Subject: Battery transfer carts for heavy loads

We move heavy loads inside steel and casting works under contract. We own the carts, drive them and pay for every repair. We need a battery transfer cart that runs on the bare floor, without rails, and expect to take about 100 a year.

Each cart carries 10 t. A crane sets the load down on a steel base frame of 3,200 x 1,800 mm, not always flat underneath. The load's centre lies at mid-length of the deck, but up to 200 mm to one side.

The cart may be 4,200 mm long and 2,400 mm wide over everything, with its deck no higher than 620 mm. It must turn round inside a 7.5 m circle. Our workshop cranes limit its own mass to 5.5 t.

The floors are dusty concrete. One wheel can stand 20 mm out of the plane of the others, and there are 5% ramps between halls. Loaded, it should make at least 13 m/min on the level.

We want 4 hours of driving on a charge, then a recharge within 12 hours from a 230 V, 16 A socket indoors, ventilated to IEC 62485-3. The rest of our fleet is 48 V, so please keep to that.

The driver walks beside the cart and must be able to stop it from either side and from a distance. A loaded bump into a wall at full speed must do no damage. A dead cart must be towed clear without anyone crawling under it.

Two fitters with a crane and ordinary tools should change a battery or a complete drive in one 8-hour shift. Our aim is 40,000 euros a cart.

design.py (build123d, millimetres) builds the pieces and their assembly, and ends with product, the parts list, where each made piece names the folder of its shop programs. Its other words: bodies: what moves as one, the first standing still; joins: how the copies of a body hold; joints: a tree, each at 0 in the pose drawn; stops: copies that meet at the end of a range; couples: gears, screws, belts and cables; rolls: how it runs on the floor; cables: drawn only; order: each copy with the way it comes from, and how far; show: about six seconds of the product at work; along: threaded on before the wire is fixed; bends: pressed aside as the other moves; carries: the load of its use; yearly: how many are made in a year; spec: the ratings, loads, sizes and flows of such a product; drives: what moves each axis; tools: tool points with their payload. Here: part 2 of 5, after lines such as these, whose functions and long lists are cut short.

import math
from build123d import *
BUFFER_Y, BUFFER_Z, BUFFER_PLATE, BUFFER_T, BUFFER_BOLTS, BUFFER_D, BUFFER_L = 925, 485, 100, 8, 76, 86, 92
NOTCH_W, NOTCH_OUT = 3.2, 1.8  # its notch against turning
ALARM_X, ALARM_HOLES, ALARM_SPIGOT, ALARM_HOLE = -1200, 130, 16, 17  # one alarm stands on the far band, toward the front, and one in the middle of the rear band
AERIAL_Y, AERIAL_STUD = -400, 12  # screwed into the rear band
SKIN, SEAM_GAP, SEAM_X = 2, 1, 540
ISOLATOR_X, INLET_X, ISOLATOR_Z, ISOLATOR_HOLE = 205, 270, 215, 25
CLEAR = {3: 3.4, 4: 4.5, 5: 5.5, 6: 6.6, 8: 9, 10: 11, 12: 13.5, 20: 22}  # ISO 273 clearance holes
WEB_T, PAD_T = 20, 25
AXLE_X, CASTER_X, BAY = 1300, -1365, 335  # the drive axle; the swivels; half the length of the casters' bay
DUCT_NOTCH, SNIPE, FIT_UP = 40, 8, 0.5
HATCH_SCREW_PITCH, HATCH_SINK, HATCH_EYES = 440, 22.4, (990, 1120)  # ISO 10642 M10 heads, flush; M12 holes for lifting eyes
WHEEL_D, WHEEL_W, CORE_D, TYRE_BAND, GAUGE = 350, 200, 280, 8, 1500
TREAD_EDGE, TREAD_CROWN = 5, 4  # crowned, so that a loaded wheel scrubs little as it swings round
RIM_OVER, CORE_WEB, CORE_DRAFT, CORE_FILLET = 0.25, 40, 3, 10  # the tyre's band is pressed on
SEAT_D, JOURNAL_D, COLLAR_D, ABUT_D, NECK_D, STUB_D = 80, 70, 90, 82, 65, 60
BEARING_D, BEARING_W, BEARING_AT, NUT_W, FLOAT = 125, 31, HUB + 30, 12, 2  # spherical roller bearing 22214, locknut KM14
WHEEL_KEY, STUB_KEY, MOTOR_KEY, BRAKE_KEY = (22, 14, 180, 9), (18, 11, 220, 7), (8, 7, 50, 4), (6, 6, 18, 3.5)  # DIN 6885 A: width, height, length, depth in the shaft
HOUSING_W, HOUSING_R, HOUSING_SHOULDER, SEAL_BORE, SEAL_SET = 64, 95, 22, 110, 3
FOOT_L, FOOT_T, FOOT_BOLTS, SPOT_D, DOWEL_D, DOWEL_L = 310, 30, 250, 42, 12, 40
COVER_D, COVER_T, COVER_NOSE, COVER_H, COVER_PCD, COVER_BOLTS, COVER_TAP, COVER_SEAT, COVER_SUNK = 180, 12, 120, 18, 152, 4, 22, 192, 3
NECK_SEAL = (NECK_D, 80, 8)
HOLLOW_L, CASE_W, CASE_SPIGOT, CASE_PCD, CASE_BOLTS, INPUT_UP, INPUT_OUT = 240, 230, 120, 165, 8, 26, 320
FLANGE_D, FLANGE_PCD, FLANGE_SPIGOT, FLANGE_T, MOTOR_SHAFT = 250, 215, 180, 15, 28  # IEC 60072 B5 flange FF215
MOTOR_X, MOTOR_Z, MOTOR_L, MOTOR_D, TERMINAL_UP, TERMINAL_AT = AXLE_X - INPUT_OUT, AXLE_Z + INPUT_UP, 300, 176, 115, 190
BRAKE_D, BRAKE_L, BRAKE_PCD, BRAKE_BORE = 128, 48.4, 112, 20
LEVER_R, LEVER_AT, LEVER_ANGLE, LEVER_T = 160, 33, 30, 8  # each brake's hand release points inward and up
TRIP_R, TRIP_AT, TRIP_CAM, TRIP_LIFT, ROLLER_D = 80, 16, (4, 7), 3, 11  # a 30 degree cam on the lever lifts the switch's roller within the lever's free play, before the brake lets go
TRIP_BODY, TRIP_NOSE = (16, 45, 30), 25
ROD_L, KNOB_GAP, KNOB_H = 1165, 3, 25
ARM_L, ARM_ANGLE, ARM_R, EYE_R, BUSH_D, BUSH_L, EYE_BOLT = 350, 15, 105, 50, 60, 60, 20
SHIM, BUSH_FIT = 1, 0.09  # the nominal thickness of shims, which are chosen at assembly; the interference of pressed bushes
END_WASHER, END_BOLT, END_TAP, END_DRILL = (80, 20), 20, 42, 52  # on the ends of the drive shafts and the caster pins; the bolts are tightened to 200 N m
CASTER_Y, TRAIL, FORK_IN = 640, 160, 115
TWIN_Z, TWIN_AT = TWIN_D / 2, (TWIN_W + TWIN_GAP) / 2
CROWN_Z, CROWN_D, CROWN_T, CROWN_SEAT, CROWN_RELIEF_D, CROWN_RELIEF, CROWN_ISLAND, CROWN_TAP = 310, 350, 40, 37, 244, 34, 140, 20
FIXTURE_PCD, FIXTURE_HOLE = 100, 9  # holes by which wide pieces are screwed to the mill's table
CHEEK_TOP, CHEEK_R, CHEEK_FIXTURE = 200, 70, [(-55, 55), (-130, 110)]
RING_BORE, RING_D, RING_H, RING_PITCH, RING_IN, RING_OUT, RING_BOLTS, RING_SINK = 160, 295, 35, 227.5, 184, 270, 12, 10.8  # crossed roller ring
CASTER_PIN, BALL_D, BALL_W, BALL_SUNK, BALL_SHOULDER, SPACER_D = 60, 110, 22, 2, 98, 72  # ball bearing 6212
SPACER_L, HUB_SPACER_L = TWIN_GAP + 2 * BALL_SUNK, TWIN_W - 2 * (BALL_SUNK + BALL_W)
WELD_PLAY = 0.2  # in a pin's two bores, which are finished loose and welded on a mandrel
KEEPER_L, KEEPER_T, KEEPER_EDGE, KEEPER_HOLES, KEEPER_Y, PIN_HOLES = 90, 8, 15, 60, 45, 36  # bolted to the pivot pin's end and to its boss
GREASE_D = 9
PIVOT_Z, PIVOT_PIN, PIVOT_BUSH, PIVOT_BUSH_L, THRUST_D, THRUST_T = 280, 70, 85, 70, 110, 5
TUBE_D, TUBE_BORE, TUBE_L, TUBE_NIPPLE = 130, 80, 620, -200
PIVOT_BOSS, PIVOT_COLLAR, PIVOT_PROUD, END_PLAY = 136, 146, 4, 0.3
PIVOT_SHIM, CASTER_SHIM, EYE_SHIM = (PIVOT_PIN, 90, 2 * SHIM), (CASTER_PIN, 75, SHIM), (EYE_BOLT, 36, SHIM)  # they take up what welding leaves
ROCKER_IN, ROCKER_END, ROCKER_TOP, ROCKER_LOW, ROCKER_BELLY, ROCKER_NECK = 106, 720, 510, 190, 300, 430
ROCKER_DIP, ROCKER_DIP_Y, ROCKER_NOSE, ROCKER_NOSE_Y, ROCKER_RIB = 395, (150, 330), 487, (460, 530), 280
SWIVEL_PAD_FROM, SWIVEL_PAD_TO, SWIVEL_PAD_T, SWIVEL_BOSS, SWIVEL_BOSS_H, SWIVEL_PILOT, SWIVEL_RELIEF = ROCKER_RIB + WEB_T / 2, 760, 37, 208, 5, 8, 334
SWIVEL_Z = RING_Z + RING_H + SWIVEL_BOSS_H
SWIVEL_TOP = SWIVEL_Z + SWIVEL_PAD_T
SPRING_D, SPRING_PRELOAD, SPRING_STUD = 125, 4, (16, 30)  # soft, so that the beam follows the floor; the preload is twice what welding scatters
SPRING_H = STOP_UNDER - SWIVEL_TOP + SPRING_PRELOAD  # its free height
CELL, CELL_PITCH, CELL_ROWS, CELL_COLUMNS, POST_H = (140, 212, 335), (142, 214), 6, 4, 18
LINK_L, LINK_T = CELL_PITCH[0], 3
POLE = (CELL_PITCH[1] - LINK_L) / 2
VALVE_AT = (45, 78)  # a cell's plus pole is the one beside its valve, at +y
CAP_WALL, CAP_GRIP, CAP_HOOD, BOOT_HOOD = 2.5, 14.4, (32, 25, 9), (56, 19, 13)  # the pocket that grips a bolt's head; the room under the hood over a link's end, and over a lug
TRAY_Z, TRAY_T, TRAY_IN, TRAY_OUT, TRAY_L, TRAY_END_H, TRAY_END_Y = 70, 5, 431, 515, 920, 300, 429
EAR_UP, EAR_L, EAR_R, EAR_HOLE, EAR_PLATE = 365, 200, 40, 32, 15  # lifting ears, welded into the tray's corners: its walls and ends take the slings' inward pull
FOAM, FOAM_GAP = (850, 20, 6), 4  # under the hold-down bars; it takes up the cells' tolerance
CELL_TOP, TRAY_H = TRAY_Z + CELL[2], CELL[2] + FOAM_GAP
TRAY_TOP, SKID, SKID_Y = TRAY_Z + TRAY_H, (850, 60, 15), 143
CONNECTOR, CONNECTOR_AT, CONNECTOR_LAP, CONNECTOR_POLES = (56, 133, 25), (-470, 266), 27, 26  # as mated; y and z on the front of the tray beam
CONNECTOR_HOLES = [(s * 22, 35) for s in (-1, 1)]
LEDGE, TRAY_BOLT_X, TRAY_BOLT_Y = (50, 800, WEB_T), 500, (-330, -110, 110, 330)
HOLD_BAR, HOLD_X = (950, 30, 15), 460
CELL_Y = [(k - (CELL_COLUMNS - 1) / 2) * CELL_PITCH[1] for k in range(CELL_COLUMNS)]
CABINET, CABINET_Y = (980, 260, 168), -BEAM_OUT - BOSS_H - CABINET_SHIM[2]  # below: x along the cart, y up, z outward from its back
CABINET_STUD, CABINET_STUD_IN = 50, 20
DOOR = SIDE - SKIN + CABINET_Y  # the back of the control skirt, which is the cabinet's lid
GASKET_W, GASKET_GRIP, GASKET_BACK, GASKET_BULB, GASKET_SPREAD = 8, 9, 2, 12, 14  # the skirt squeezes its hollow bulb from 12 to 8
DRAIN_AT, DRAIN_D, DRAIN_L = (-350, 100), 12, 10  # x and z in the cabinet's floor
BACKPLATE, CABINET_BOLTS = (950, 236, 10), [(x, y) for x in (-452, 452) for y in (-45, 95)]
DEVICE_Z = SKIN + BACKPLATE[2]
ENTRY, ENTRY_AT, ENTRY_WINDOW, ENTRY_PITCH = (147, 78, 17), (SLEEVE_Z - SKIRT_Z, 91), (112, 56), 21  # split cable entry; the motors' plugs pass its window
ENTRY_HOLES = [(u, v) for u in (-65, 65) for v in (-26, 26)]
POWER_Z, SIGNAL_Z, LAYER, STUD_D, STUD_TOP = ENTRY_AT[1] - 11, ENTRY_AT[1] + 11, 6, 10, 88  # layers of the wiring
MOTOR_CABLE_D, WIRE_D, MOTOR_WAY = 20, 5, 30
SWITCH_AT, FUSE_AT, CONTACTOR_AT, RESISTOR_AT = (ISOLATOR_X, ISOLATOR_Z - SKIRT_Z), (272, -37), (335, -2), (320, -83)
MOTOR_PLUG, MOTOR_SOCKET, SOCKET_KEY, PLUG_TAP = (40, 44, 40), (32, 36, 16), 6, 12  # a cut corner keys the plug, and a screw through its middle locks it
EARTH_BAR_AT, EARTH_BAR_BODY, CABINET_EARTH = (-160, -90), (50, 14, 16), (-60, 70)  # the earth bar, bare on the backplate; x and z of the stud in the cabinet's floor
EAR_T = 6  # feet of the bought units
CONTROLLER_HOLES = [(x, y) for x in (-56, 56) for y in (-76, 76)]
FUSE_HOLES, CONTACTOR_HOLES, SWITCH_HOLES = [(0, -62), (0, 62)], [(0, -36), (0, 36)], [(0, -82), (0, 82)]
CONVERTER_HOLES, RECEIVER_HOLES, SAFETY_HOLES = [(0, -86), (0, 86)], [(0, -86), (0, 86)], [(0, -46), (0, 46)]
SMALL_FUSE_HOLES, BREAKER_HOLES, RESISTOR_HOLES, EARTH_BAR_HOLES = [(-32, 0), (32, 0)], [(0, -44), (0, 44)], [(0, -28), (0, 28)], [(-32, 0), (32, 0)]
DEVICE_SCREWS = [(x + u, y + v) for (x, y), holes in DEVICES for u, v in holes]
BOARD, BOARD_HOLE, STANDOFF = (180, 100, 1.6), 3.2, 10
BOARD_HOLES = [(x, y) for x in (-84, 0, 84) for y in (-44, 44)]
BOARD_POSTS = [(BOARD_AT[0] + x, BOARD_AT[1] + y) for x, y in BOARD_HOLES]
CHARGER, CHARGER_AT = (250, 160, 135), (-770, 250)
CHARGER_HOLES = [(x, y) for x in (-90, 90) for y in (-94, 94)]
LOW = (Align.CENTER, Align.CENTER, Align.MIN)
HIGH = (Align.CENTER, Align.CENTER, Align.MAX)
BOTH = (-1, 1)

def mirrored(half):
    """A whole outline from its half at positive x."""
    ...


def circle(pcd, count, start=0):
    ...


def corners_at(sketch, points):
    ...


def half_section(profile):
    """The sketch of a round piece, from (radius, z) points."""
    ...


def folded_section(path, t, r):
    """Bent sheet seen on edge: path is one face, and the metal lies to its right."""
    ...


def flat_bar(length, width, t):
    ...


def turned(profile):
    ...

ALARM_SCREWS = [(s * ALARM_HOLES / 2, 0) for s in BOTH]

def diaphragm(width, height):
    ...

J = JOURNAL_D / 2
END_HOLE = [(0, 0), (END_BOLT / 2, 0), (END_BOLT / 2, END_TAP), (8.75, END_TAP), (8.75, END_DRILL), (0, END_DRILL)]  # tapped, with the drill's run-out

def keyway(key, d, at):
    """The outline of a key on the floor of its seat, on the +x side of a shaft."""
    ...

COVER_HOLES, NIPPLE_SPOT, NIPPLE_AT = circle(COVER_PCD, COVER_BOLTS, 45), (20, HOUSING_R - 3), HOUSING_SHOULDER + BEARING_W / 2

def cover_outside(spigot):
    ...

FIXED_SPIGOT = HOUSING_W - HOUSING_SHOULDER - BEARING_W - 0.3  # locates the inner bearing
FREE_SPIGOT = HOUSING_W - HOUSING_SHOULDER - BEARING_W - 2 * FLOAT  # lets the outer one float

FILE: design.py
SEAL_COVER_POCKET, BLIND_COVER_POCKET, SEAL_COVER_BORE = 6, 10, 72
SEAL_COVER_SEAT = [(NECK_SEAL[1] / 2 + 0.5, COVER_H), (NECK_SEAL[1] / 2, COVER_H - 1), (NECK_SEAL[1] / 2, COVER_H - NECK_SEAL[2]), (SEAL_COVER_BORE / 2, COVER_H - NECK_SEAL[2]), (SEAL_COVER_BORE / 2, SEAL_COVER_POCKET)]


def cover(profile):
    with BuildPart() as lid:
        revolve(half_section(profile), Axis.Z)
        with Locations(*COVER_HOLES):
            Hole(CLEAR[10] / 2)
    return lid.part


def make_seal_cover():
    return cover([*cover_outside(FIXED_SPIGOT), *SEAL_COVER_SEAT, (SEAL_BORE / 2, SEAL_COVER_POCKET), (SEAL_BORE / 2, -FIXED_SPIGOT)])


def make_blind_cover():
    return cover([*cover_outside(FREE_SPIGOT), (0, COVER_H), (0, BLIND_COVER_POCKET), (SEAL_BORE / 2, BLIND_COVER_POCKET), (SEAL_BORE / 2, -FREE_SPIGOT)])


CASE_HOLES, ARM_HOLES = (circle(CASE_PCD, CASE_BOLTS, 180 / CASE_BOLTS - turn) for turn in (0, ARM_ANGLE))


def make_torque_arm():
    c = (ARM_R - EYE_R) / ARM_L
    s = math.sqrt(1 - c * c)
    with BuildPart() as arm:
        with BuildSketch():
            Circle(ARM_R)
            with Locations((ARM_L, 0)):
                Circle(EYE_R)
            Polygon((ARM_R * c, -ARM_R * s), (ARM_L + EYE_R * c, -EYE_R * s), (ARM_L + EYE_R * c, EYE_R * s), (ARM_R * c, ARM_R * s), align=None)
        extrude(amount=WEB_T)
        Hole(CASE_SPIGOT / 2 + 0.05)
        with Locations((ARM_L, 0)):
            Hole((BUSH_D - BUSH_FIT) / 2)
        with Locations(*ARM_HOLES):
            Hole(CLEAR[12] / 2)
    return arm.part


def make_end_washer():
    with BuildPart() as washer:
        Cylinder(END_WASHER[0] / 2, END_WASHER[1], align=LOW)
        Hole(CLEAR[END_BOLT] / 2)
    return washer.part


# ================================================================ casters and balance beam
CROWN_HOLES, SWIVEL_HOLES, FIXTURE_HOLES = circle(RING_OUT, RING_BOLTS, 15), circle(RING_IN, RING_BOLTS, 15), circle(FIXTURE_PCD, 4)


def make_fork_crown():
    with BuildPart() as crown:
        revolve(half_section([(0, 0), (CROWN_D / 2, 0), (CROWN_D / 2, CROWN_T), (RING_D / 2 + 0.55, CROWN_T), (RING_D / 2 + 0.05, CROWN_T - 0.5), (RING_D / 2 + 0.05, CROWN_SEAT), (CROWN_RELIEF_D / 2, CROWN_SEAT),
                              (CROWN_RELIEF_D / 2, CROWN_RELIEF), (CROWN_ISLAND / 2, CROWN_RELIEF), (CROWN_ISLAND / 2, CROWN_T), (0, CROWN_T)]), Axis.Z)
        with Locations(*FIXTURE_HOLES):
            Hole(FIXTURE_HOLE / 2)
        with Locations(*[(x, y, CROWN_SEAT) for x, y in CROWN_HOLES]):
            Hole(5, CROWN_TAP)
            Hole(4.25, CROWN_TAP + 5)
    return crown.part


def make_fork_cheek():
    def tangent(x, way):
        top = Vector(x, CROWN_Z - TWIN_Z)
        turn = math.atan2(top.Y, top.X) + way * math.acos(CHEEK_R / top.length)
        return (CHEEK_R * math.cos(turn), CHEEK_R * math.sin(turn))

    front, rear = -TRAIL - CHEEK_TOP / 2, -TRAIL + CHEEK_TOP / 2
    with BuildPart() as cheek:
        with BuildSketch():
            Circle(CHEEK_R)
            Polygon(tangent(front, 1), tangent(rear, -1), (rear, CROWN_Z - TWIN_Z), (front, CROWN_Z - TWIN_Z), align=None)
        extrude(amount=PAD_T)
        Hole((CASTER_PIN + WELD_PLAY) / 2)
        with Locations(*CHEEK_FIXTURE):
            Hole(FIXTURE_HOLE / 2)
    return cheek.part


# The bolts in the pin's ends draw both cheeks onto the row of spacers and inner rings, and so tie the fork together.
CASTER_PIN_R, CASTER_PIN_HALF = CASTER_PIN / 2 - 0.015, FORK_IN + PAD_T - 2
CASTER_PIN_END = [(CASTER_PIN_R - 1.5, CASTER_PIN_HALF), (CASTER_PIN_R, CASTER_PIN_HALF - 3)]


def make_caster_pin():
    with BuildPart() as pin:
        revolve(half_section([(0, CASTER_PIN_HALF), *CASTER_PIN_END, *[(r, -z) for r, z in CASTER_PIN_END[::-1]], (0, -CASTER_PIN_HALF)]), Axis.Z)
        for s in BOTH:
            revolve(half_section([(r, s * (CASTER_PIN_HALF - z)) for r, z in END_HOLE]), Axis.Z, mode=Mode.SUBTRACT)
    return pin.part


def spacer_outline(length):
    r = CASTER_PIN / 2
    return [(r + 0.05, 1), (r + 1, 0), (SPACER_D / 2, 0), (SPACER_D / 2, length), (r + 1, length), (r + 0.05, length - 1)]


def make_caster_spacer():
    return turned(spacer_outline(SPACER_L))


def make_hub_spacer():
    return turned(spacer_outline(HUB_SPACER_L))


KEEPER_BOLTS, PIN_BOLTS = [(s * KEEPER_HOLES / 2, KEEPER_Y) for s in BOTH], [(s * PIN_HOLES / 2, 0) for s in BOTH]
KEEPER_TAP, KEEPER_DRILL = 25, 31


def make_keeper_plate():
    with BuildPart() as keeper:
        with BuildSketch():
            with Locations((0, KEEPER_Y / 2)):
                RectangleRounded(KEEPER_L, KEEPER_Y + 2 * KEEPER_EDGE, 8)
            with Locations(*KEEPER_BOLTS, *PIN_BOLTS):
                Circle(CLEAR[10] / 2, mode=Mode.SUBTRACT)
        extrude(amount=KEEPER_T)
    return keeper.part


PIVOT_PIN_L, PIVOT_PIN_R = 2 * (BAY + WEB_T + PIVOT_PROUD) + 3, PIVOT_PIN / 2 - 0.04
PIVOT_PIN_OUTLINE = [(PIVOT_PIN_R - 1, 0), (PIVOT_PIN_R, -1), (PIVOT_PIN_R, 3 - PIVOT_PIN_L), (PIVOT_PIN_R - 1.5, -PIVOT_PIN_L)]


def make_pivot_pin():
    with BuildPart() as pin:
        revolve(half_section([(0, 0), *PIVOT_PIN_OUTLINE, (0, -PIVOT_PIN_L)]), Axis.Z)
        with Locations(*PIN_BOLTS):
            Hole(5, KEEPER_TAP)
            Hole(4.25, KEEPER_DRILL)
    return pin.part


def make_balance_plate():
    with BuildPart() as plate:
        with BuildSketch() as outline:
            Polygon(*mirrored([(ROCKER_BELLY, ROCKER_LOW), (ROCKER_NECK, SWIVEL_Z), (ROCKER_END, SWIVEL_Z), (ROCKER_END, ROCKER_NOSE), (ROCKER_NOSE_Y[1], ROCKER_NOSE), (ROCKER_NOSE_Y[0], ROCKER_TOP),
                               (ROCKER_DIP_Y[1], ROCKER_TOP), (ROCKER_DIP_Y[0], ROCKER_DIP)]), align=None)
            fillet(corners_at(outline, [(s * y, z) for s in BOTH for y, z in [(ROCKER_NECK, SWIVEL_Z), (ROCKER_DIP_Y[0], ROCKER_DIP), (ROCKER_NOSE_Y[1], ROCKER_NOSE)]]), 40)
            with Locations((0, PIVOT_Z)):
                Circle(TUBE_D / 2 + 0.15, mode=Mode.SUBTRACT)
        extrude(amount=PAD_T)
    return plate.part


def make_balance_diaphragm():
    return diaphragm(2 * ROCKER_IN, SWIVEL_TOP - ROCKER_LOW)


def make_balance_floor():
    return flat_bar(2 * ROCKER_BELLY - 20, 2 * (ROCKER_IN + PAD_T) + 20, WEB_T)


def make_balance_lid():
    return flat_bar(2 * ROCKER_RIB - WEB_T, 2 * ROCKER_IN, WEB_T)


PILOT_D, PILOT_TOP = RING_BORE - 0.08, SWIVEL_BOSS_H + SWIVEL_PILOT


def make_swivel_pad():
    with BuildPart() as pad:  # z points down, toward the slewing ring
        with Locations((SWIVEL_PAD_FROM - CASTER_Y, 0, PILOT_TOP)):
            Box(SWIVEL_PAD_TO - SWIVEL_PAD_FROM, 2 * ROCKER_IN, SWIVEL_PAD_T + PILOT_TOP, align=(Align.MIN, Align.CENTER, Align.MAX))
        revolve(half_section([(SWIVEL_BOSS / 2, 0), (SWIVEL_RELIEF / 2, 0), (SWIVEL_RELIEF / 2, PILOT_TOP), (PILOT_D / 2 - 1, PILOT_TOP), (PILOT_D / 2, PILOT_TOP - 1), (PILOT_D / 2, SWIVEL_BOSS_H),
                              (SWIVEL_BOSS / 2, SWIVEL_BOSS_H)]), Axis.Z, mode=Mode.SUBTRACT)
        with Locations(*SWIVEL_HOLES):
            Hole(CLEAR[10] / 2)
        with Locations(*FIXTURE_HOLES):
            Hole(FIXTURE_HOLE / 2)
        Hole(SPRING_STUD[0] / 2)
    return pad.part


TUBE_SEAT = [(PIVOT_BUSH / 2 + 1, TUBE_L / 2), (PIVOT_BUSH / 2, TUBE_L / 2 - 1), (PIVOT_BUSH / 2, TUBE_L / 2 - PIVOT_BUSH_L - 2), (TUBE_BORE / 2, TUBE_L / 2 - PIVOT_BUSH_L - 2)]
TUBE_SPOT = TUBE_D / 2 - 1.5


def make_pivot_tube():
    with BuildPart() as pipe:
        revolve(half_section([(TUBE_D / 2, -TUBE_L / 2), (TUBE_D / 2, TUBE_L / 2), *TUBE_SEAT, *[(r, -z) for r, z in TUBE_SEAT[::-1]]]), Axis.Z)
        with Locations(Plane.XZ.offset(TUBE_SPOT)), Locations((0, TUBE_NIPPLE)):
            Cylinder(NIPPLE_SPOT[0] / 2, 10, align=LOW, mode=Mode.SUBTRACT)
            Cylinder(5, 10, align=HIGH, mode=Mode.SUBTRACT)
            Cylinder(GREASE_D / 2, TUBE_D / 2, align=HIGH, mode=Mode.SUBTRACT)
    return pipe.part


BUSH_OUTSIDE = [(PIVOT_BUSH / 2 - 0.8, -PIVOT_BUSH_L), ((PIVOT_BUSH + BUSH_FIT) / 2, 2 - PIVOT_BUSH_L), ((PIVOT_BUSH + BUSH_FIT) / 2, 0), (THRUST_D / 2, 0), (THRUST_D / 2, THRUST_T)]
BUSH_BORE = PIVOT_PIN + 0.1  # it closes in as it is pressed home
BUSH_INSIDE = [(BUSH_BORE / 2 + 1, THRUST_T), (BUSH_BORE / 2, THRUST_T - 1), (BUSH_BORE / 2, 1 - PIVOT_BUSH_L), (BUSH_BORE / 2 + 1, -PIVOT_BUSH_L)]


def make_pivot_bush():
    return turned(BUSH_OUTSIDE + BUSH_INSIDE)


COLLAR_L, BOSS_L = BAY - TUBE_L / 2 - THRUST_T - END_PLAY - PIVOT_SHIM[2], WEB_T + PIVOT_PROUD
BOSS_OUTSIDE = [(PIVOT_COLLAR / 2 - 2, -COLLAR_L), (PIVOT_COLLAR / 2, 2 - COLLAR_L), (PIVOT_COLLAR / 2, 0), (PIVOT_BOSS / 2, 0), (PIVOT_BOSS / 2, BOSS_L - 1), (PIVOT_BOSS / 2 - 1, BOSS_L)]
BOSS_BORE = PIVOT_PIN + WELD_PLAY
BOSS_INSIDE = [(BOSS_BORE / 2 + 1, BOSS_L), (BOSS_BORE / 2, BOSS_L - 1), (BOSS_BORE / 2, 1 - COLLAR_L), (BOSS_BORE / 2 + 1, -COLLAR_L)]


def make_pivot_boss():
    with BuildPart() as boss:
        revolve(half_section(BOSS_OUTSIDE + BOSS_INSIDE), Axis.Z)
        with Locations(*[(x, y, BOSS_L) for x, y in KEEPER_BOLTS]):
            Hole(5, KEEPER_TAP)
            Hole(4.25, KEEPER_DRILL)
    return boss.part


# ================================================================ battery tray and cabinet
TRAY_PATH = [(-TRAY_OUT, TRAY_H), (-TRAY_IN, TRAY_H), (-TRAY_IN, 0), (TRAY_IN, 0), (TRAY_IN, TRAY_H), (TRAY_OUT, TRAY_H)]
TRAY_BOLTS = [(s * TRAY_BOLT_X, y) for s in BOTH for y in TRAY_BOLT_Y]
HOLD_SCREWS = [(s * HOLD_X, y) for s in BOTH for y in CELL_Y]
TRAY_DRAIN = 20


def make_battery_tray():
    with BuildPart() as tray:
        with BuildSketch(Plane.XZ):
            add(folded_section(TRAY_PATH, TRAY_T, TRAY_T))
        extrude(amount=TRAY_L / 2, both=True)
        with Locations(*TRAY_BOLTS):
            Hole(CLEAR[12] / 2)
        with Locations(*HOLD_SCREWS):
            Hole(CLEAR[8] / 2)
        Hole(TRAY_DRAIN / 2)
    return tray.part


def make_tray_end():
    with BuildPart() as plate:
        with BuildSketch() as outline:
            Rectangle(2 * TRAY_IN, TRAY_END_H, align=(Align.CENTER, Align.MIN))
            chamfer(outline.vertices().group_by(Axis.Y)[0], SNIPE)
        extrude(amount=TRAY_T)
    return plate.part


def make_tray_ear():
    with BuildPart() as ear:
        with BuildSketch():
            Rectangle(2 * EAR_R, EAR_L, align=(Align.CENTER, Align.MAX))
            Circle(EAR_R)
            Circle(EAR_HOLE / 2, mode=Mode.SUBTRACT)
        extrude(amount=EAR_PLATE)
    return ear.part


def make_tray_skid():
    return flat_bar(*SKID)


def make_hold_down_bar():
    with BuildPart() as bar:
        Box(*HOLD_BAR, align=LOW)
        with GridLocations(2 * HOLD_X, 0, 2, 1):
            Hole(CLEAR[8] / 2)
    return bar.part


CABINET_IN, DRAIN_HOLE = CABINET[1] / 2 - SKIN, DRAIN_D + 0.4


def make_cabinet():
    with BuildPart() as box:
        with BuildSketch(Plane.YZ):
            add(folded_section([(-CABINET_IN, CABINET[2]), (-CABINET_IN, SKIN), (CABINET_IN, SKIN), (CABINET_IN, CABINET[2])], SKIN, SKIN))
        extrude(amount=CABINET[0] / 2, both=True)
        with Locations(*CABINET_BOLTS):
            Hole(CLEAR[10] / 2, 2 * SKIN)
        with Locations(Plane.XZ.offset(CABINET_IN)), Locations(DRAIN_AT):
            Hole(DRAIN_HOLE / 2, SKIN)
    return box.part


def make_cabinet_end():
    with BuildPart() as wall:  # x is up, y outward from the cabinet's back
        with BuildSketch() as outline:
            Polygon(*mirrored([(CABINET_IN, SKIN), (CABINET_IN, CABINET[2])]), align=None)
            fillet(outline.vertices().group_by(Axis.Y)[0], SKIN)
            with Locations(ENTRY_AT):
                RectangleRounded(*ENTRY_WINDOW, 2, mode=Mode.SUBTRACT)
                with Locations(*ENTRY_HOLES):
                    Circle(CLEAR[5] / 2, mode=Mode.SUBTRACT)
        extrude(amount=SKIN)
    return wall.part


def make_backplate():
    with BuildPart() as plate:  # spreads the controllers' heat
        with BuildSketch():
            RectangleRounded(*BACKPLATE[:2], 5)
        extrude(amount=BACKPLATE[2])
        with Locations(*CABINET_BOLTS):
            Hole(CLEAR[10] / 2)
        with Locations(*DEVICE_SCREWS):
            Hole(2.5)
        with Locations(*BOARD_POSTS):
            Hole(1.5)
    return plate.part


def make_relay_board():
    with BuildPart() as board:
        Box(*BOARD, align=LOW)
        with Locations(*BOARD_HOLES):
            Hole(BOARD_HOLE / 2)
    return board.part


# ================================================================ bought: fasteners
HEXAGON = {5: (8, 3.5), 6: (10, 4), 8: (13, 5.3), 10: (16, 6.4), 12: (18, 7.5), 20: (30, 12.5)}  # across flats, height of a head
SOCKET_HEAD = {5: (8.5, 4), 6: (10, 5), 8: (13, 6), 10: (16, 8), 12: (18, 10)}  # head, key
LOCK_NUT = {5: (4.7, 6.2), 6: (5.2, 7), 8: (6.8, 9.2), 10: (8.4, 11.4), 20: (18, 24)}  # heights: hexagon, over the nylon insert
M6_WASHER, STUD_FLANGE, SHORT_STUD, PLATE_STUD = 1.6, 0.8, 12, 16


def hex_bolt(d, length):
    with BuildPart() as bolt:
        with BuildSketch():
            RegularPolygon(HEXAGON[d][0] / 2, 6, major_radius=False)
        extrude(amount=HEXAGON[d][1])
        Cylinder(d / 2, length, align=HIGH)
    return bolt.part


def socket_screw(d, length, head=None, key=None, height=None, dome=0.0):
    head, key, height = head or SOCKET_HEAD[d][0], key or SOCKET_HEAD[d][1], height or d
    with BuildPart() as screw:
        Cylinder(head / 2, height, align=LOW)
        if dome:
            fillet(screw.edges().group_by(Axis.Z)[-1], dome)
        Cylinder(d / 2, length, align=HIGH)
        with BuildSketch(Plane.XY.offset(height)):
            RegularPolygon(key / 2, 6, major_radius=False)
        extrude(amount=-0.55 * height, mode=Mode.SUBTRACT)
    return screw.part


def lock_nut(d):
    flats, (hexagon, height) = HEXAGON[d][0], LOCK_NUT[d]
    with BuildPart() as nut:
        with BuildSketch():
            RegularPolygon(flats / 2, 6, major_radius=False)
        extrude(amount=hexagon)
        Cylinder(0.45 * flats, height, align=LOW)
        Hole(d / 2)
    return nut.part


def thin_nut(d):
    with BuildPart() as nut:
        with BuildSketch():
            RegularPolygon(HEXAGON[d][0] / 2, 6, major_radius=False)
        extrude(amount=d / 2)
        Hole(d / 2)
    return nut.part


def make_hatch_screw():
    with BuildPart() as screw:
        revolve(half_section([(0, -25), (5, -25), (5, 5 - HATCH_SINK / 2), (HATCH_SINK / 2, 0), (0, 0)]), Axis.Z)
        with BuildSketch():
            RegularPolygon(3, 6, major_radius=False)
        extrude(amount=-3.6, mode=Mode.SUBTRACT)
    return screw.part


def make_release_rod():
    with BuildPart() as rod:
        Cylinder(4, ROD_L, align=HIGH)
    return rod.part


def ring(bore, outside, height):
    return turned([(bore / 2, 0), (outside / 2, 0), (outside / 2, height), (bore / 2, height)])


def shim(size):
    return ring(size[0] + 0.2, *size[1:])


def parallel_key(key):
    with BuildPart() as bar:
        with BuildSketch():
            SlotOverall(key[2], key[0])
        extrude(amount=key[1])
    return bar.part


def make_dowel():
    r = DOWEL_D / 2
    return turned([(0, 0), (r - 1.2, 0), (r, 1.2), (r, DOWEL_L - 1.2), (r - 1.2, DOWEL_L), (0, DOWEL_L)])


GREASE_NIPPLE_D = 10  # thread, major diameter
GREASE_NIPPLE_DEEP = 5.5  # length of the thread
GREASE_NIPPLE_AF = 11  # hexagon, across flats
GREASE_NIPPLE_BODY = 14  # height of the hexagon
GREASE_NIPPLE_ANGLE = 90  # the head's lean from the thread's axis
GREASE_NIPPLE_Z = 9  # height at which the head's axis leaves the thread's
GREASE_NIPPLE_OUT = 5.5  # along the head's axis to its foot
GREASE_NIPPLE_HEAD = 6.5  # diameter of the head's bead, which the coupler grips


def make_grease_nipple_nipple():
    lean = math.radians(GREASE_NIPPLE_ANGLE)
    along = (math.sin(lean), 0, math.cos(lean))
    with BuildPart() as nipple:
        Cylinder(GREASE_NIPPLE_D / 2, GREASE_NIPPLE_DEEP, align=(Align.CENTER, Align.CENTER, Align.MAX))
        chamfer(nipple.edges().group_by(Axis.Z)[0], 0.6)
        with BuildSketch():
            RegularPolygon(GREASE_NIPPLE_AF / 2, 6, major_radius=False, rotation=30)  # a flat faces +x
        extrude(amount=GREASE_NIPPLE_BODY)
        with BuildSketch(Plane(origin=(0, 0, GREASE_NIPPLE_Z), x_dir=(along[2], 0, -along[0]), z_dir=(0, -1, 0))):  # half the head
            f = GREASE_NIPPLE_OUT
            Polygon((0, 0), (3, 0), (3, f), (2.45, f + 1.4), (2.45, f + 2.8), (GREASE_NIPPLE_HEAD / 2, f + 3.8), (GREASE_NIPPLE_HEAD / 2, f + 4.9), (1.6, f + 7.5), (0, f + 7.5), align=None)
        revolve(axis=Axis((0, 0, GREASE_NIPPLE_Z), along))
        with Locations(Plane(origin=(0, 0, GREASE_NIPPLE_Z), x_dir=(along[2], 0, -along[0]), z_dir=along).offset(GREASE_NIPPLE_OUT + 7.5)):
            Cylinder(1, 1, mode=Mode.SUBTRACT)
            with Locations((0, 0, -0.9)):
                Sphere(0.9)  # the ball that closes it
        with Locations((0, 0, -GREASE_NIPPLE_DEEP)):
            Cylinder(1.25, GREASE_NIPPLE_DEEP + GREASE_NIPPLE_Z, align=(Align.CENTER, Align.CENTER, Align.MIN), mode=Mode.SUBTRACT)
    return nipple.part


def make_weld_stud(length):
    return turned([(0, 0), (3.75, 0), (3.75, STUD_FLANGE), (3, STUD_FLANGE), (3, length), (0, length)])


def make_cabinet_stud():
    with BuildPart() as screw:
        Cylinder(5, CABINET_STUD, align=HIGH)
        with BuildSketch():
            RegularPolygon(2.5, 6, major_radius=False)
        extrude(amount=-6, mode=Mode.SUBTRACT)
    return screw.part


HEXAGON_STANDOFF_MALE_M = 3  # both threads, major diameter
HEXAGON_STANDOFF_MALE_PITCH = 0.5  # thread pitch
HEXAGON_STANDOFF_MALE_L = 10  # length of the hexagon, the height that it gives
HEXAGON_STANDOFF_MALE_STUD = 6  # stud length
HEXAGON_STANDOFF_MALE_AF = 5.5  # width across flats
HEXAGON_STANDOFF_MALE_DEPTH = 6  # female thread depth


def make_hexagon_standoff_male_standoff():
    up, down = (Align.CENTER, Align.CENTER, Align.MIN), (Align.CENTER, Align.CENTER, Align.MAX)
    with BuildPart() as standoff:
        Cylinder(0.59 * HEXAGON_STANDOFF_MALE_AF, HEXAGON_STANDOFF_MALE_L, align=up)
        chamfer(standoff.edges().filter_by(GeomType.CIRCLE), 0.08 * HEXAGON_STANDOFF_MALE_AF)  # turned ends, which cut the hexagon's corners
        with BuildSketch():
            RegularPolygon(HEXAGON_STANDOFF_MALE_AF / 2, 6, major_radius=False, rotation=30)
        extrude(amount=HEXAGON_STANDOFF_MALE_L, mode=Mode.INTERSECT)
        with Locations((0, 0, HEXAGON_STANDOFF_MALE_L)):
            Cylinder(HEXAGON_STANDOFF_MALE_M / 2, HEXAGON_STANDOFF_MALE_DEPTH, align=down, mode=Mode.SUBTRACT)  # female thread, at its major diameter
        Cylinder(HEXAGON_STANDOFF_MALE_M / 2 - 0.65 * HEXAGON_STANDOFF_MALE_PITCH, 1.5 * HEXAGON_STANDOFF_MALE_PITCH, align=down)  # undercut
        with Locations((0, 0, -1.5 * HEXAGON_STANDOFF_MALE_PITCH)):
            Cylinder(HEXAGON_STANDOFF_MALE_M / 2, HEXAGON_STANDOFF_MALE_STUD - 1.5 * HEXAGON_STANDOFF_MALE_PITCH, align=down)  # stud
        chamfer(standoff.edges().group_by(Axis.Z)[0], 0.6 * HEXAGON_STANDOFF_MALE_PITCH)
    return standoff.part


# ================================================================ bought: running gear
def tyre_band(core_d, width):
    return ring(core_d + RIM_OVER - BUSH_FIT, core_d + 2 * TYRE_BAND, width)  # drawn as the core stretches it


def tyre(d, core_d, width):
    r = core_d / 2 + TYRE_BAND
    shoulders = [(d / 2 - TREAD_CROWN, z) for z in (TREAD_EDGE, width - TREAD_EDGE)]
    with BuildPart() as tread:
        with BuildSketch(Plane.XZ):
            with BuildLine():
                ThreePointArc(shoulders[0], (d / 2, width / 2), shoulders[1])
                Polyline(shoulders[1], (r, width), (r, 0), shoulders[0])
            make_face()
        revolve(axis=Axis.Z)
    return tread.part


def make_rock_spring():
    with BuildPart() as spring:
        Cylinder(SPRING_D / 2, SPRING_H, align=LOW)
        fillet(spring.edges().group_by(Axis.Z)[-1], 8)
        Cylinder(SPRING_STUD[0] / 2, SPRING_STUD[1], align=HIGH)
    return spring.part


RACE = 56.5


def make_drive_bearing_outer_ring():
    with BuildPart() as outer:
        Cylinder(BEARING_D / 2, BEARING_W)
        chamfer(outer.edges().filter_by(GeomType.CIRCLE), 1.5)
        Sphere(RACE, mode=Mode.SUBTRACT)
    return outer.part


def make_drive_bearing_inner_ring():
    with BuildPart() as inner:
        with BuildSketch(Plane.XZ):
            Circle(RACE - 0.06)  # two rows of barrel rollers, drawn as one ridge each
            with Locations(*[(J, s * 7.5) for s in BOTH]):
                Rectangle(RACE, 12, align=(Align.MIN, Align.CENTER), mode=Mode.INTERSECT)
            with Locations((J, 0)):
                Rectangle(7, BEARING_W, align=(Align.MIN, Align.CENTER))
        revolve(axis=Axis.Z)
        chamfer(inner.edges().filter_by(GeomType.CIRCLE).group_by(SortBy.RADIUS)[0], 1.5)
    return inner.part


BALL_PITCH_R, BALL_R, BALL_LAND = (BALL_D + CASTER_PIN) / 4, 8, 38


def make_caster_bearing_outer_ring():
    with BuildPart() as outer:  # with its two seals
        Cylinder(BALL_D / 2, BALL_W)
        chamfer(outer.edges().filter_by(GeomType.CIRCLE), 1.5)
        Hole(BALL_LAND + 0.3)
        Torus(BALL_PITCH_R, BALL_R, mode=Mode.SUBTRACT)
    return outer.part


def make_caster_bearing_inner_ring():
    with BuildPart() as inner:
        Cylinder(BALL_LAND, BALL_W)
        Hole(CASTER_PIN / 2)
        chamfer(inner.edges().filter_by(GeomType.CIRCLE).group_by(SortBy.RADIUS)[0], 1.5)
        Torus(BALL_PITCH_R, BALL_R - 0.04)  # the row of balls
    return inner.part


def shaft_seal(d, outside, w):
    r, h = d / 2, (outside - d) / 2
    return turned([(r + a * h, b * w) for a, b in [(0.93, 0), (1, 0.1), (1, 1), (0.75, 1), (0.75, 0.28), (0.3, 0.28), (0.3, 0.95), (0.2, 0.95), (0, 0.75), (0, 0.65), (0.2, 0.28), (0.2, 0)]])


def make_locknut():
    with BuildPart() as nut:
        revolve(half_section([(J, 0), (42.5, 0), (46, 3), (46, NUT_W), (J, NUT_W)]), Axis.Z)
        with PolarLocations(46, 4):
            Box(7, 8, 3 * NUT_W, mode=Mode.SUBTRACT)
    return nut.part


def make_slewing_outer_ring():
    p, c = RING_PITCH / 2 + 0.1, RING_H / 2
    with BuildPart() as outer:
        revolve(half_section([(p + 1, 0), (RING_D / 2 - 1.5, 0), (RING_D / 2, 1.5), (RING_D / 2, RING_H), (p + 1, RING_H), (p + 1, c + 9), (p + 10, c), (p + 1, c - 9)]), Axis.Z)
        with Locations(*[(x, y, RING_H) for x, y in CROWN_HOLES]):
            CounterBoreHole(CLEAR[10] / 2, 8.75, RING_SINK)
    return outer.part


def make_slewing_inner_ring():
    p, c = RING_PITCH / 2, RING_H / 2
    with BuildPart() as inner:  # the row of crossed rollers is the ridge
        revolve(half_section([(RING_BORE / 2, 0), (p, 0), (p, c - 10), (p + 10, c), (p, c + 10), (p, RING_H), (RING_BORE / 2 + 1.5, RING_H), (RING_BORE / 2, RING_H - 1.5)]), Axis.Z)
        with Locations(*SWIVEL_HOLES):
            Hole(5)
    return inner.part


FLANGE_HOLES, BRAKE_HOLES = circle(FLANGE_PCD, 4, 45), circle(BRAKE_PCD, 3, 90)
HOLLOW_D, INPUT_D, GEAR_R, CASE_TAP = 85, 45, 105, 22

def make_reducer_case():
    with BuildPart() as case:  # z is the output, y is up, the motor lies toward -x
        with BuildSketch() as outline:
            Polygon((-252, -80), (-150, -125), (132, -125), (132, 197), (-252, 197), align=None)
            fillet(outline.vertices().sort_by(Axis.Y)[:3], 60)
        extrude(amount=CASE_W / 2, both=True)
        with Locations((-190, 197), (75, 197)):
            Box(90, 30, CASE_W + 10)
        Cylinder(CASE_SPIGOT / 2, CASE_W + 10)
        with Locations(Plane.YZ.offset(-INPUT_OUT)), Locations((INPUT_UP, 0)):
            Cylinder(FLANGE_D / 2, FLANGE_T + 5, align=LOW)
            Cylinder(88, 80, align=LOW)
            Cylinder(FLANGE_SPIGOT / 2 + 0.02, 5, align=LOW, mode=Mode.SUBTRACT)
            Cylinder(INPUT_D / 2 + 0.05, 120, align=LOW, mode=Mode.SUBTRACT)
            Cylinder(28.5, 16, align=LOW, mode=Mode.SUBTRACT)
            with Locations(*FLANGE_HOLES):
                Cylinder(6, FLANGE_T + 5, align=LOW, mode=Mode.SUBTRACT)
        with BuildSketch():  # gear room
            with Locations((-58, 35)):
                RectangleRounded(348, 290, 100)
        extrude(amount=CASE_W / 2 - 30, both=True, mode=Mode.SUBTRACT)
        Hole(HOLLOW_D / 2 + 0.05)
        with Locations(*[(x, y, s * CASE_W / 2) for x, y in CASE_HOLES for s in BOTH]):
            Cylinder(6, 2 * CASE_TAP, mode=Mode.SUBTRACT)
    return case.part


def make_reducer_output():
    with BuildPart() as output:
        Cylinder(HOLLOW_D / 2, HOLLOW_L)
        Cylinder(HOLLOW_D / 2 + 8, CASE_W - 60.2)
        Cylinder(GEAR_R, 50)
        Hole(STUB_D / 2)
        Box(STUB_D / 2 + 4.4, STUB_KEY[0], HOLLOW_L, align=(Align.MIN, Align.CENTER, Align.CENTER), mode=Mode.SUBTRACT)
    return output.part


def make_reducer_input():
    reach = INPUT_OUT - GEAR_R
    with BuildPart() as pinion:  # on the motor's axis, from the motor's face
        revolve(half_section([(MOTOR_SHAFT / 2, -6), (28, -6), (28, -15.9), (INPUT_D / 2, -15.9), (INPUT_D / 2, -88.1), (28, -88.1), (28, -98), (13, -98), (13, 30 - reach), (24, 30 - reach), (17, -reach), (0, -reach), (0, -64), (MOTOR_SHAFT / 2, -64)]), Axis.Z)
        Box(MOTOR_SHAFT / 2 + 3.3, MOTOR_KEY[0], 64, align=(Align.MIN, Align.CENTER, Align.MAX), mode=Mode.SUBTRACT)
    return pinion.part


MOTOR_KEY_AT, BRAKE_KEY_AT, HALL_X = -33, 11, 32


def make_motor_stator():
    r = MOTOR_D / 2
    with BuildPart() as motor:  # the shaft points to -z, the terminal box is up at +y
        revolve(half_section([(17.55, -4), (FLANGE_SPIGOT / 2, -4), (FLANGE_SPIGOT / 2, 0), (FLANGE_D / 2, 0), (FLANGE_D / 2, FLANGE_T), (r, FLANGE_T), (r, MOTOR_L), (17.55, MOTOR_L), (17.55, MOTOR_L - 25), (78, MOTOR_L - 25),
                              (78, 250), (52, 250), (52, 215), (45.6, 215), (45.6, 85), (52, 85), (52, 50), (78, 50), (78, 25), (17.55, 25)]), Axis.Z)
        with Locations((0, 0, 160)), PolarLocations(r, 20):
            Box(14, 5, 230)
        with Locations((0, TERMINAL_UP, TERMINAL_AT)):
            Box(110, 60, 110, align=HIGH)
            Cylinder(17, 20, align=LOW)
            with Locations((HALL_X, 0)):
                Cylinder(9, 20, align=LOW)
        with Locations(*FLANGE_HOLES):
            Hole(CLEAR[12] / 2 + 0.5, 2 * FLANGE_T)
        with Locations(*[(x, y, MOTOR_L) for x, y in BRAKE_HOLES]):
            Hole(3, 20)
    return motor.part


def make_motor_rotor():
    with BuildPart() as rotor:
        revolve(half_section([(0, -60), (MOTOR_SHAFT / 2 - 1, -60), (MOTOR_SHAFT / 2, -59), (MOTOR_SHAFT / 2, -4), (17.5, -4), (17.5, 25.1), (22, 25.1), (22, 85), (45, 85), (45, 215), (22, 215), (22, MOTOR_L - 25.1),
                              (17.5, MOTOR_L - 25.1), (17.5, MOTOR_L), (BRAKE_BORE / 2, MOTOR_L), (BRAKE_BORE / 2, MOTOR_L + 23), (0, MOTOR_L + 23)]), Axis.Z)
        extrude(keyway(MOTOR_KEY, MOTOR_SHAFT, MOTOR_KEY_AT), MOTOR_KEY[1], mode=Mode.SUBTRACT)
        extrude(keyway(BRAKE_KEY, BRAKE_BORE, MOTOR_L + BRAKE_KEY_AT), BRAKE_KEY[1], mode=Mode.SUBTRACT)
    return rotor.part


def make_brake_body():
    with BuildPart() as brake:
        revolve(half_section([(21, 9.05), (BRAKE_D / 2, 9.05), (BRAKE_D / 2, 16), (BRAKE_D / 2 - 4, 16), (BRAKE_D / 2 - 4, 17), (BRAKE_D / 2, 17), (BRAKE_D / 2, BRAKE_L), (21, BRAKE_L)]), Axis.Z)
        with Locations(*BRAKE_HOLES):
            Cylinder(5, 10, align=LOW)
            Hole(3.2)
        with BuildSketch(Plane.XZ.rotated((0, 0, LEVER_ANGLE))):  # the hand release, drawn at rest, without its stroke
            with Locations(((BRAKE_D / 2 + LEVER_R) / 2, LEVER_AT)):
                SlotCenterToCenter(LEVER_R - BRAKE_D / 2, 20)
            with Locations((LEVER_R, LEVER_AT)):
                Circle(4.1, mode=Mode.SUBTRACT)
        extrude(amount=LEVER_T / 2, both=True)
        with BuildSketch(Plane.YZ.rotated((0, 0, LEVER_ANGLE)).offset(TRIP_R)):  # the cam, on the edge that leads as the rod is drawn
            with Locations((-LEVER_T / 2, LEVER_AT - 10)):
                Polygon((0, 0), (TRIP_CAM[0], -TRIP_CAM[1]), (LEVER_T, -TRIP_CAM[1]), (LEVER_T, 0), align=None)
        extrude(amount=TRIP_BODY[0] / 2, both=True)
        with Locations(Rot(0, 0, LEVER_ANGLE)), Locations((TRIP_R - TRIP_BODY[0] / 2, -TRIP_NOSE, 17)):  # the switch's bracket
            Box(32, 20, 14, align=(Align.MAX, Align.MAX, Align.MIN))
    return brake.part


def make_release_switch():
    roller = TRIP_LIFT - (LEVER_T + ROLLER_D) / 2
    with BuildPart() as switch:  # comes set on its brake; drawn at rest, without its stroke
        with Locations((0, -TRIP_NOSE)):
            Box(*TRIP_BODY, align=(Align.CENTER, Align.MAX, Align.CENTER))
        with Locations(Plane.XZ.offset(-roller)):
            Cylinder(4, TRIP_NOSE + roller, align=LOW)
        with Locations(Plane.YZ), Locations((roller, 0)):
            Cylinder(ROLLER_D / 2, 4)
    return switch.part


def make_brake_rotor():
    with BuildPart() as rotor:
        Cylinder(48, 9, align=LOW)
        Cylinder(17, 20, align=LOW)
        Hole(BRAKE_BORE / 2)
        Box(BRAKE_BORE / 2 + 2.8, BRAKE_KEY[0], 20, align=(Align.MIN, Align.CENTER, Align.MIN), mode=Mode.SUBTRACT)
    return rotor.part


CLEVIS_W, CLEVIS_SLOT, CLEVIS_L = 16, 16, 32  # DIN 71752 G 8 x 16


def make_release_clevis():
    with BuildPart() as clevis:  # its pin lies along y, and the rod comes from +z
        with Locations((0, 0, -10)):
            Box(CLEVIS_W, CLEVIS_W, CLEVIS_SLOT + 14, align=LOW)
        Cylinder(7, CLEVIS_L, align=LOW)
        Box(CLEVIS_W, LEVER_T + 0.2, 2 * CLEVIS_SLOT, mode=Mode.SUBTRACT)
        with Locations((0, 0, CLEVIS_SLOT)):
            Cylinder(4, CLEVIS_L, align=LOW, mode=Mode.SUBTRACT)
        with Locations(Plane.XZ):
            Hole(4.1)
    return clevis.part


def make_release_knob():
    with BuildPart() as knob:  # screwed in against its guide, it draws the rod and holds the brake off, for towing; the release switch then keeps the cart from driving
        Cylinder(10, KNOB_H, align=LOW)
        with BuildSketch(Plane.XY.offset(KNOB_H / 2)):
            Circle(25)
            with PolarLocations(29, 7):
                Circle(8, mode=Mode.SUBTRACT)
        extrude(amount=KNOB_H / 2)
        Hole(4)
    return knob.part


def make_torque_bush():
    a, b, r = BUSH_L / 2, WEB_T / 2 + 10, EYE_BOLT / 2
    return turned([(r + 0.1, -a), (r + 6, -a), (r + 6, -b), (BUSH_D / 2 - 1, -b), (BUSH_D / 2, 2 - b), (BUSH_D / 2, b - 2), (BUSH_D / 2 - 1, b), (r + 6, b), (r + 6, a), (r + 0.1, a)])


def make_buffer_plate():
    with BuildPart() as plate:
        with BuildSketch():
            RectangleRounded(BUFFER_PLATE, BUFFER_PLATE, 4)
            with GridLocations(BUFFER_BOLTS, BUFFER_BOLTS, 2, 2):
                Circle(CLEAR[8] / 2, mode=Mode.SUBTRACT)
        extrude(amount=BUFFER_T)
    return plate.part


def make_buffer():
    r = BUFFER_D / 2
    with BuildPart() as buffer:
        revolve(half_section([(0, BUFFER_T), (r, BUFFER_T), (r, 42), (r - 4, 46), (r - 4, BUFFER_L), (0, BUFFER_L)]), Axis.Z)
        fillet(buffer.edges().group_by(Axis.Z)[-1], 9)
    return buffer.part


# ================================================================ bought: electrics
def make_cell():
    with BuildPart() as cell:
        Box(*CELL, align=LOW)
        fillet(cell.edges().filter_by(Axis.Z), 6)
        with Locations((*VALVE_AT, CELL[2])):
            Cylinder(14, 10, align=LOW)
        with Locations((0, 0, CELL[2])), GridLocations(0, 2 * POLE, 1, 2):
            Cylinder(12, POST_H, align=LOW)
            Cylinder(4, POST_H, align=LOW, mode=Mode.SUBTRACT)
    return cell.part


def make_cell_link():
    with BuildPart() as link:
        with BuildSketch():
            SlotCenterToCenter(LINK_L, 22)
            with GridLocations(LINK_L, 0, 2, 1):
                Circle(4.25, mode=Mode.SUBTRACT)
        extrude(amount=LINK_T)
        with Locations((0, 0, LINK_T / 2)):
            Box(LINK_L - 44, 24, 9)
    return link.part


def pole_cover(hood):
    """Pushed onto a terminal bolt's head; it covers post and eye, and its hood, along +x, laps the conductor's insulation"""
    length, width, height = hood
    r, rim = CAP_HOOD[1] / 2, 1 - POST_H
    with BuildPart() as cap:
        with BuildSketch(Plane.XY.offset(rim)):
            Circle(r + CAP_WALL)
            Rectangle(length, width + 2 * CAP_WALL - 1, align=(Align.MIN, Align.CENTER))
        extrude(amount=height + CAP_WALL - rim)
        with BuildSketch(Plane.XY.offset(rim)):
            Circle(r)
            Rectangle(length, width, align=(Align.MIN, Align.CENTER))
        extrude(amount=height - rim, mode=Mode.SUBTRACT)
        with BuildSketch(Plane.XY.offset(height)):
            Circle(CAP_GRIP / 2 + CAP_WALL)
            Circle(CAP_GRIP / 2, mode=Mode.SUBTRACT)
        extrude(amount=LINK_T - height)
    return cap.part


def make_terminal_cap():
    return pole_cover(CAP_HOOD)


def make_lug_boot():
    return pole_cover(BOOT_HOOD)


def make_foam_strip():
    return flat_bar(*FOAM)  # at its free thickness; the cells squeeze it by a third


def make_fuse_link():
    with BuildPart() as link:
        add(make_cell_link())
        Box(70, 32, 20, align=LOW)
    return link.part


def make_connector_half():
    with BuildPart() as half:  # socket and plug are alike
        with Locations((0, -CONNECTOR_LAP / 2)):
            Box(CONNECTOR[0], (CONNECTOR[1] + CONNECTOR_LAP) / 2, CONNECTOR[2], align=(Align.CENTER, Align.MIN, Align.MIN))
        with Locations((0, 0, CONNECTOR[2])):
            Box(CONNECTOR[0], CONNECTOR_LAP, CONNECTOR[2] / 2, align=HIGH, mode=Mode.SUBTRACT)
        with Locations(*CONNECTOR_HOLES):
            Hole(CLEAR[6] / 2)
    return half.part


LUG_L, EARTH_LUG_L, EARTH_LUG_T, EARTH_BARREL = 42, 26, 1.2, 5.6


def make_earth_lug():
    with BuildPart() as lug:
        with BuildSketch():
            with Locations((4, 0)):
                SlotOverall(20, 12)
            Circle(3.2, mode=Mode.SUBTRACT)
        extrude(amount=EARTH_LUG_T)
        with Locations(Plane.YZ.offset(11)), Locations((0, EARTH_BARREL / 2 - 0.3)):
            Cylinder(EARTH_BARREL / 2, EARTH_LUG_L - 11, align=LOW)
    return lug.part


def make_cable_lug():
    with BuildPart() as lug:
        with BuildSketch():
            with Locations((6, 0)):
                SlotOverall(30, 18)
            Circle(4.25, mode=Mode.SUBTRACT)
        extrude(amount=LINK_T)
        with Locations(Plane.YZ.offset(16)), Locations((0, 6)):
            Cylinder(6.5, LUG_L - 16, align=LOW)
    return lug.part


def footed_unit(foot, body, holes, studs=(), screw=5):
    """A bought unit on its foot plate, with its power studs."""
    with BuildPart() as unit:
        Box(*foot, EAR_T, align=LOW)
        with Locations(*holes):
            Hole(CLEAR[screw] / 2)
        with BuildSketch():
            RectangleRounded(*body[:2], 4)
        extrude(amount=body[2])
        for at in studs:
            with Locations(at):
                Cylinder(STUD_D / 2, STUD_TOP - DEVICE_Z, align=LOW)
    return unit.part


PLUS_STUD, MINUS_STUD, CONTROLLER_BODY = (0, -45), (0, -72), (96, 166, 58)
SOCKET_TOP = CONTROLLER_BODY[2] + MOTOR_SOCKET[2]
FUSE_STUDS, CONTACTOR_STUDS = [(0, 35), (0, -35)], [(-18, 0), (18, 0)]
CONTACTOR_BODY, CONVERTER_BODY, RECEIVER_BODY = (60, 56, 58), (97, 156, 38), (70, 156, 52)
SMALL_FUSE_BODY, BREAKER_BODY = (50, 22, 40), (36, 74, 62)
SAFETY_BODY, RESISTOR_BODY, SWITCH_BODY = (45, 76, 88), (28, 44, 16), (56, 146, 56)
SWITCH_STUDS, SWITCH_SHAFT = [(0, ENTRY_AT[0] - SWITCH_AT[1]), (0, SWITCH_AT[1] - ENTRY_AT[0])], 8


def socket_outline(play):
    with BuildSketch() as outline:
        Rectangle(MOTOR_SOCKET[0] + play, MOTOR_SOCKET[1] + play)
        chamfer(outline.vertices().group_by(Axis.X)[0].sort_by(Axis.Y)[0], SOCKET_KEY)
    return outline.sketch


def make_motor_controller():
    with BuildPart() as controller:
        add(footed_unit((130, 170), CONTROLLER_BODY, CONTROLLER_HOLES, [PLUS_STUD, MINUS_STUD]))
        extrude(Pos(0, ENTRY_AT[0], CONTROLLER_BODY[2]) * socket_outline(0), MOTOR_SOCKET[2])  # the motor's socket, in line with the lead's way out of the cabinet
        with Locations((0, ENTRY_AT[0], SOCKET_TOP)):
            Hole(2.5, PLUG_TAP)
    return controller.part


def make_motor_plug():
    with BuildPart() as shell:  # the motor's lead and the Hall lead leave it toward +x
        Box(*MOTOR_PLUG, align=LOW)
        extrude(socket_outline(0.4), MOTOR_SOCKET[2] + 0.5, mode=Mode.SUBTRACT)
        Hole(CLEAR[5] / 2)
    return shell.part


def make_main_fuse():
    return footed_unit((38, 140), (34, 106, 56), FUSE_HOLES, FUSE_STUDS)


def make_small_fuse():
    return footed_unit((78, 24), SMALL_FUSE_BODY, SMALL_FUSE_HOLES)


def make_earth_bar():
    return footed_unit((78, 16), EARTH_BAR_BODY, EARTH_BAR_HOLES)


def make_mains_breaker():
    return footed_unit((40, 100), BREAKER_BODY, BREAKER_HOLES)


def make_main_contactor():
    return footed_unit((60, 88), CONTACTOR_BODY, CONTACTOR_HOLES, CONTACTOR_STUDS)


def make_precharge_resistor():
    return footed_unit((30, 68), RESISTOR_BODY, RESISTOR_HOLES)


def make_safety_relay():
    return footed_unit((45, 104), SAFETY_BODY, SAFETY_HOLES)


def make_converter():
    return footed_unit((97, 188), CONVERTER_BODY, CONVERTER_HOLES)


def make_radio_receiver():
    return footed_unit((70, 188), RECEIVER_BODY, RECEIVER_HOLES)


def make_charger():
    with BuildPart() as charger:
        add(footed_unit((CHARGER[0], CHARGER[1] + 56), (*CHARGER[:2], CHARGER[2] - 12), CHARGER_HOLES, screw=10))
        with GridLocations(20, 0, 12, 1):
            Box(4, CHARGER[1] - 20, CHARGER[2], align=LOW)
    return charger.part


ALARM_BASE, ALARM_BACK, AERIAL_BACK = (100, 25), 10, 15
ALARM_H, AERIAL_H = 40, 40  # flat, so that they stay behind the buffers at full stroke


def make_alarm_base():
    with BuildPart() as base:
        add(footed_unit((ALARM_HOLES + 20, 40), (ALARM_BASE[0], *ALARM_BASE), ALARM_SCREWS, screw=6))
        Cylinder(ALARM_SPIGOT / 2, ALARM_BACK, align=HIGH)  # guards its lead in the band's hole
    return base.part


def make_alarm_lens():
    with BuildPart() as lens:
        with Locations((0, 0, ALARM_BASE[1])):
            Cylinder(42, ALARM_H - ALARM_BASE[1], align=LOW)
        fillet(lens.edges().group_by(Axis.Z)[-1], 10)
    return lens.part


def make_aerial():
    with BuildPart() as aerial:
        Cylinder(25, AERIAL_H, align=LOW)
        fillet(aerial.edges().group_by(Axis.Z)[-1], 12)
        Cylinder(AERIAL_STUD / 2, AERIAL_BACK, align=HIGH)
    return aerial.part


BARREL, BLOCK = 14, (30, 38, 40)  # a 22 mm control's threaded barrel; its fixing ring with the contacts. Controls are drawn at rest, without their stroke
INLET_BLOCK = (34, 34, BLOCK[2])


def control_body(collar):
    return turned([(0, -BARREL), (11, -BARREL), (11, 0), (14.75, 0), (14.75, collar - 1.5), (13.25, collar), (0, collar)])


def nose(d):
    """What lies in the notch of a control's hole."""
    with BuildPart() as key:
        Box(NOTCH_W - 0.4, d / 2 + NOTCH_OUT - 0.3, SKIN - 0.2, align=(Align.CENTER, Align.MIN, Align.MAX))
    return key.part


def make_stop_button_body():
    return control_body(11)


def make_stop_button_head():
    with BuildPart() as head:
        revolve(half_section([(0, 11), (9, 11), (9, 20), (20, 20), (20, 39), (0, 39)]), Axis.Z)
        fillet(head.edges().group_by(Axis.Z)[-1], 9.5)
    return head.part


def make_push_button():
    with BuildPart() as button:
        add(control_body(10))
        Cylinder(11.5, 15, align=LOW)
        fillet(button.edges().group_by(Axis.Z)[-1], 2)
    return button.part


def make_selector_switch():
    with BuildPart() as switch:
        add(control_body(11))
        add(nose(22))
        Box(8, 27, 27, align=LOW)
    return switch.part


def make_key_switch():
    with BuildPart() as switch:
        add(control_body(11))
        add(nose(22))
        Cylinder(10, 21, align=LOW)
        with Locations((0, 0, 21)):
            Box(2, 10, 24, mode=Mode.SUBTRACT)
    return switch.part


def fixing_block(d, size):
    """What screws onto a control from behind the panel; z runs inward from the panel's back."""
    with BuildPart() as block:
        Cylinder(d / 2 + 4, BARREL, align=LOW)
        with Locations((0, 0, BARREL)):
            Box(*size[:2], size[2] - BARREL, align=LOW)
        Cylinder(d / 2, BARREL, align=LOW, mode=Mode.SUBTRACT)
    return block.part


def make_contact_block():
    return fixing_block(22, BLOCK)


def make_isolator_knob():
    r = ISOLATOR_HOLE / 2
    with BuildPart() as knob:
        revolve(half_section([(0, -BARREL), (r, -BARREL), (r, 0), (24, 0), (24, 10), (21, 14), (0, 14)]), Axis.Z)
        with BuildSketch():
            SlotOverall(44, 12, rotation=90)
        extrude(amount=26)
        add(nose(ISOLATOR_HOLE))
        with Locations((0, 0, -BARREL)):  # takes the switch's shaft as the skirt goes on
            Box(SWITCH_SHAFT + 0.4, SWITCH_SHAFT + 0.4, BARREL, align=LOW, mode=Mode.SUBTRACT)
    return knob.part


def make_isolator_nut():
    return ring(ISOLATOR_HOLE, ISOLATOR_HOLE + 10, 8)


def make_isolator():
    with BuildPart() as switch:  # on the backplate, so that no heavy lead goes to the skirt; its studs' shrouds are left out
        add(footed_unit((56, 178), SWITCH_BODY, SWITCH_HOLES, SWITCH_STUDS))
        Box(SWITCH_SHAFT, SWITCH_SHAFT, DOOR - DEVICE_Z - 2, align=LOW)
        chamfer(switch.edges().group_by(Axis.Z)[-1], 3)
    return switch.part


def make_charging_inlet():
    r = ISOLATOR_HOLE / 2
    with BuildPart() as inlet:
        revolve(half_section([(0, -BARREL), (r, -BARREL), (r, 0), (26, 0), (26, 5), (22, 5), (22, 20), (19, 23), (0, 23)]), Axis.Z)
        add(nose(ISOLATOR_HOLE))
    return inlet.part


def make_inlet_terminals():
    return fixing_block(ISOLATOR_HOLE, INLET_BLOCK)


def make_gasket():
    length, height = (size - SKIN + GASKET_W for size in CABINET[:2])
    with BuildPart() as gasket:  # pushed onto the cabinet's rim; its bulb is drawn solid and as squeezed, a few tenths into the skirt
        for start, end, width in [(-GASKET_GRIP, GASKET_BACK, GASKET_W), (GASKET_BACK, DOOR - CABINET[2] + 0.3, GASKET_SPREAD)]:
            with BuildSketch(Plane.XY.offset(start)):
                RectangleRounded(length, height, GASKET_W / 2)
                Rectangle(length - 2 * width, height - 2 * width, mode=Mode.SUBTRACT)
            extrude(amount=end - start)
        with BuildSketch():
            Rectangle(*CABINET[:2])
            Rectangle(CABINET[0] - 2 * SKIN, CABINET[1] - 2 * SKIN, mode=Mode.SUBTRACT)
        extrude(amount=-GASKET_GRIP, mode=Mode.SUBTRACT)
    return gasket.part


def make_drain_plug():
    with BuildPart() as drain:  # lets water out and air in through a labyrinth, which is left out
        with BuildSketch():
            RegularPolygon(HEXAGON[DRAIN_D][0] / 2, 6, major_radius=False)
        extrude(amount=DRAIN_L)
        Cylinder(DRAIN_D / 2, DRAIN_L, align=HIGH)
        Cylinder(DRAIN_D / 4, DRAIN_L, align=HIGH, mode=Mode.SUBTRACT)
    return drain.part


def cable_way(up, z, d=WIRE_D):
    """A cable's place in an entry, as y and z in the cabinet, and its diameter."""
    return (ENTRY_AT[0] + up, z, d)
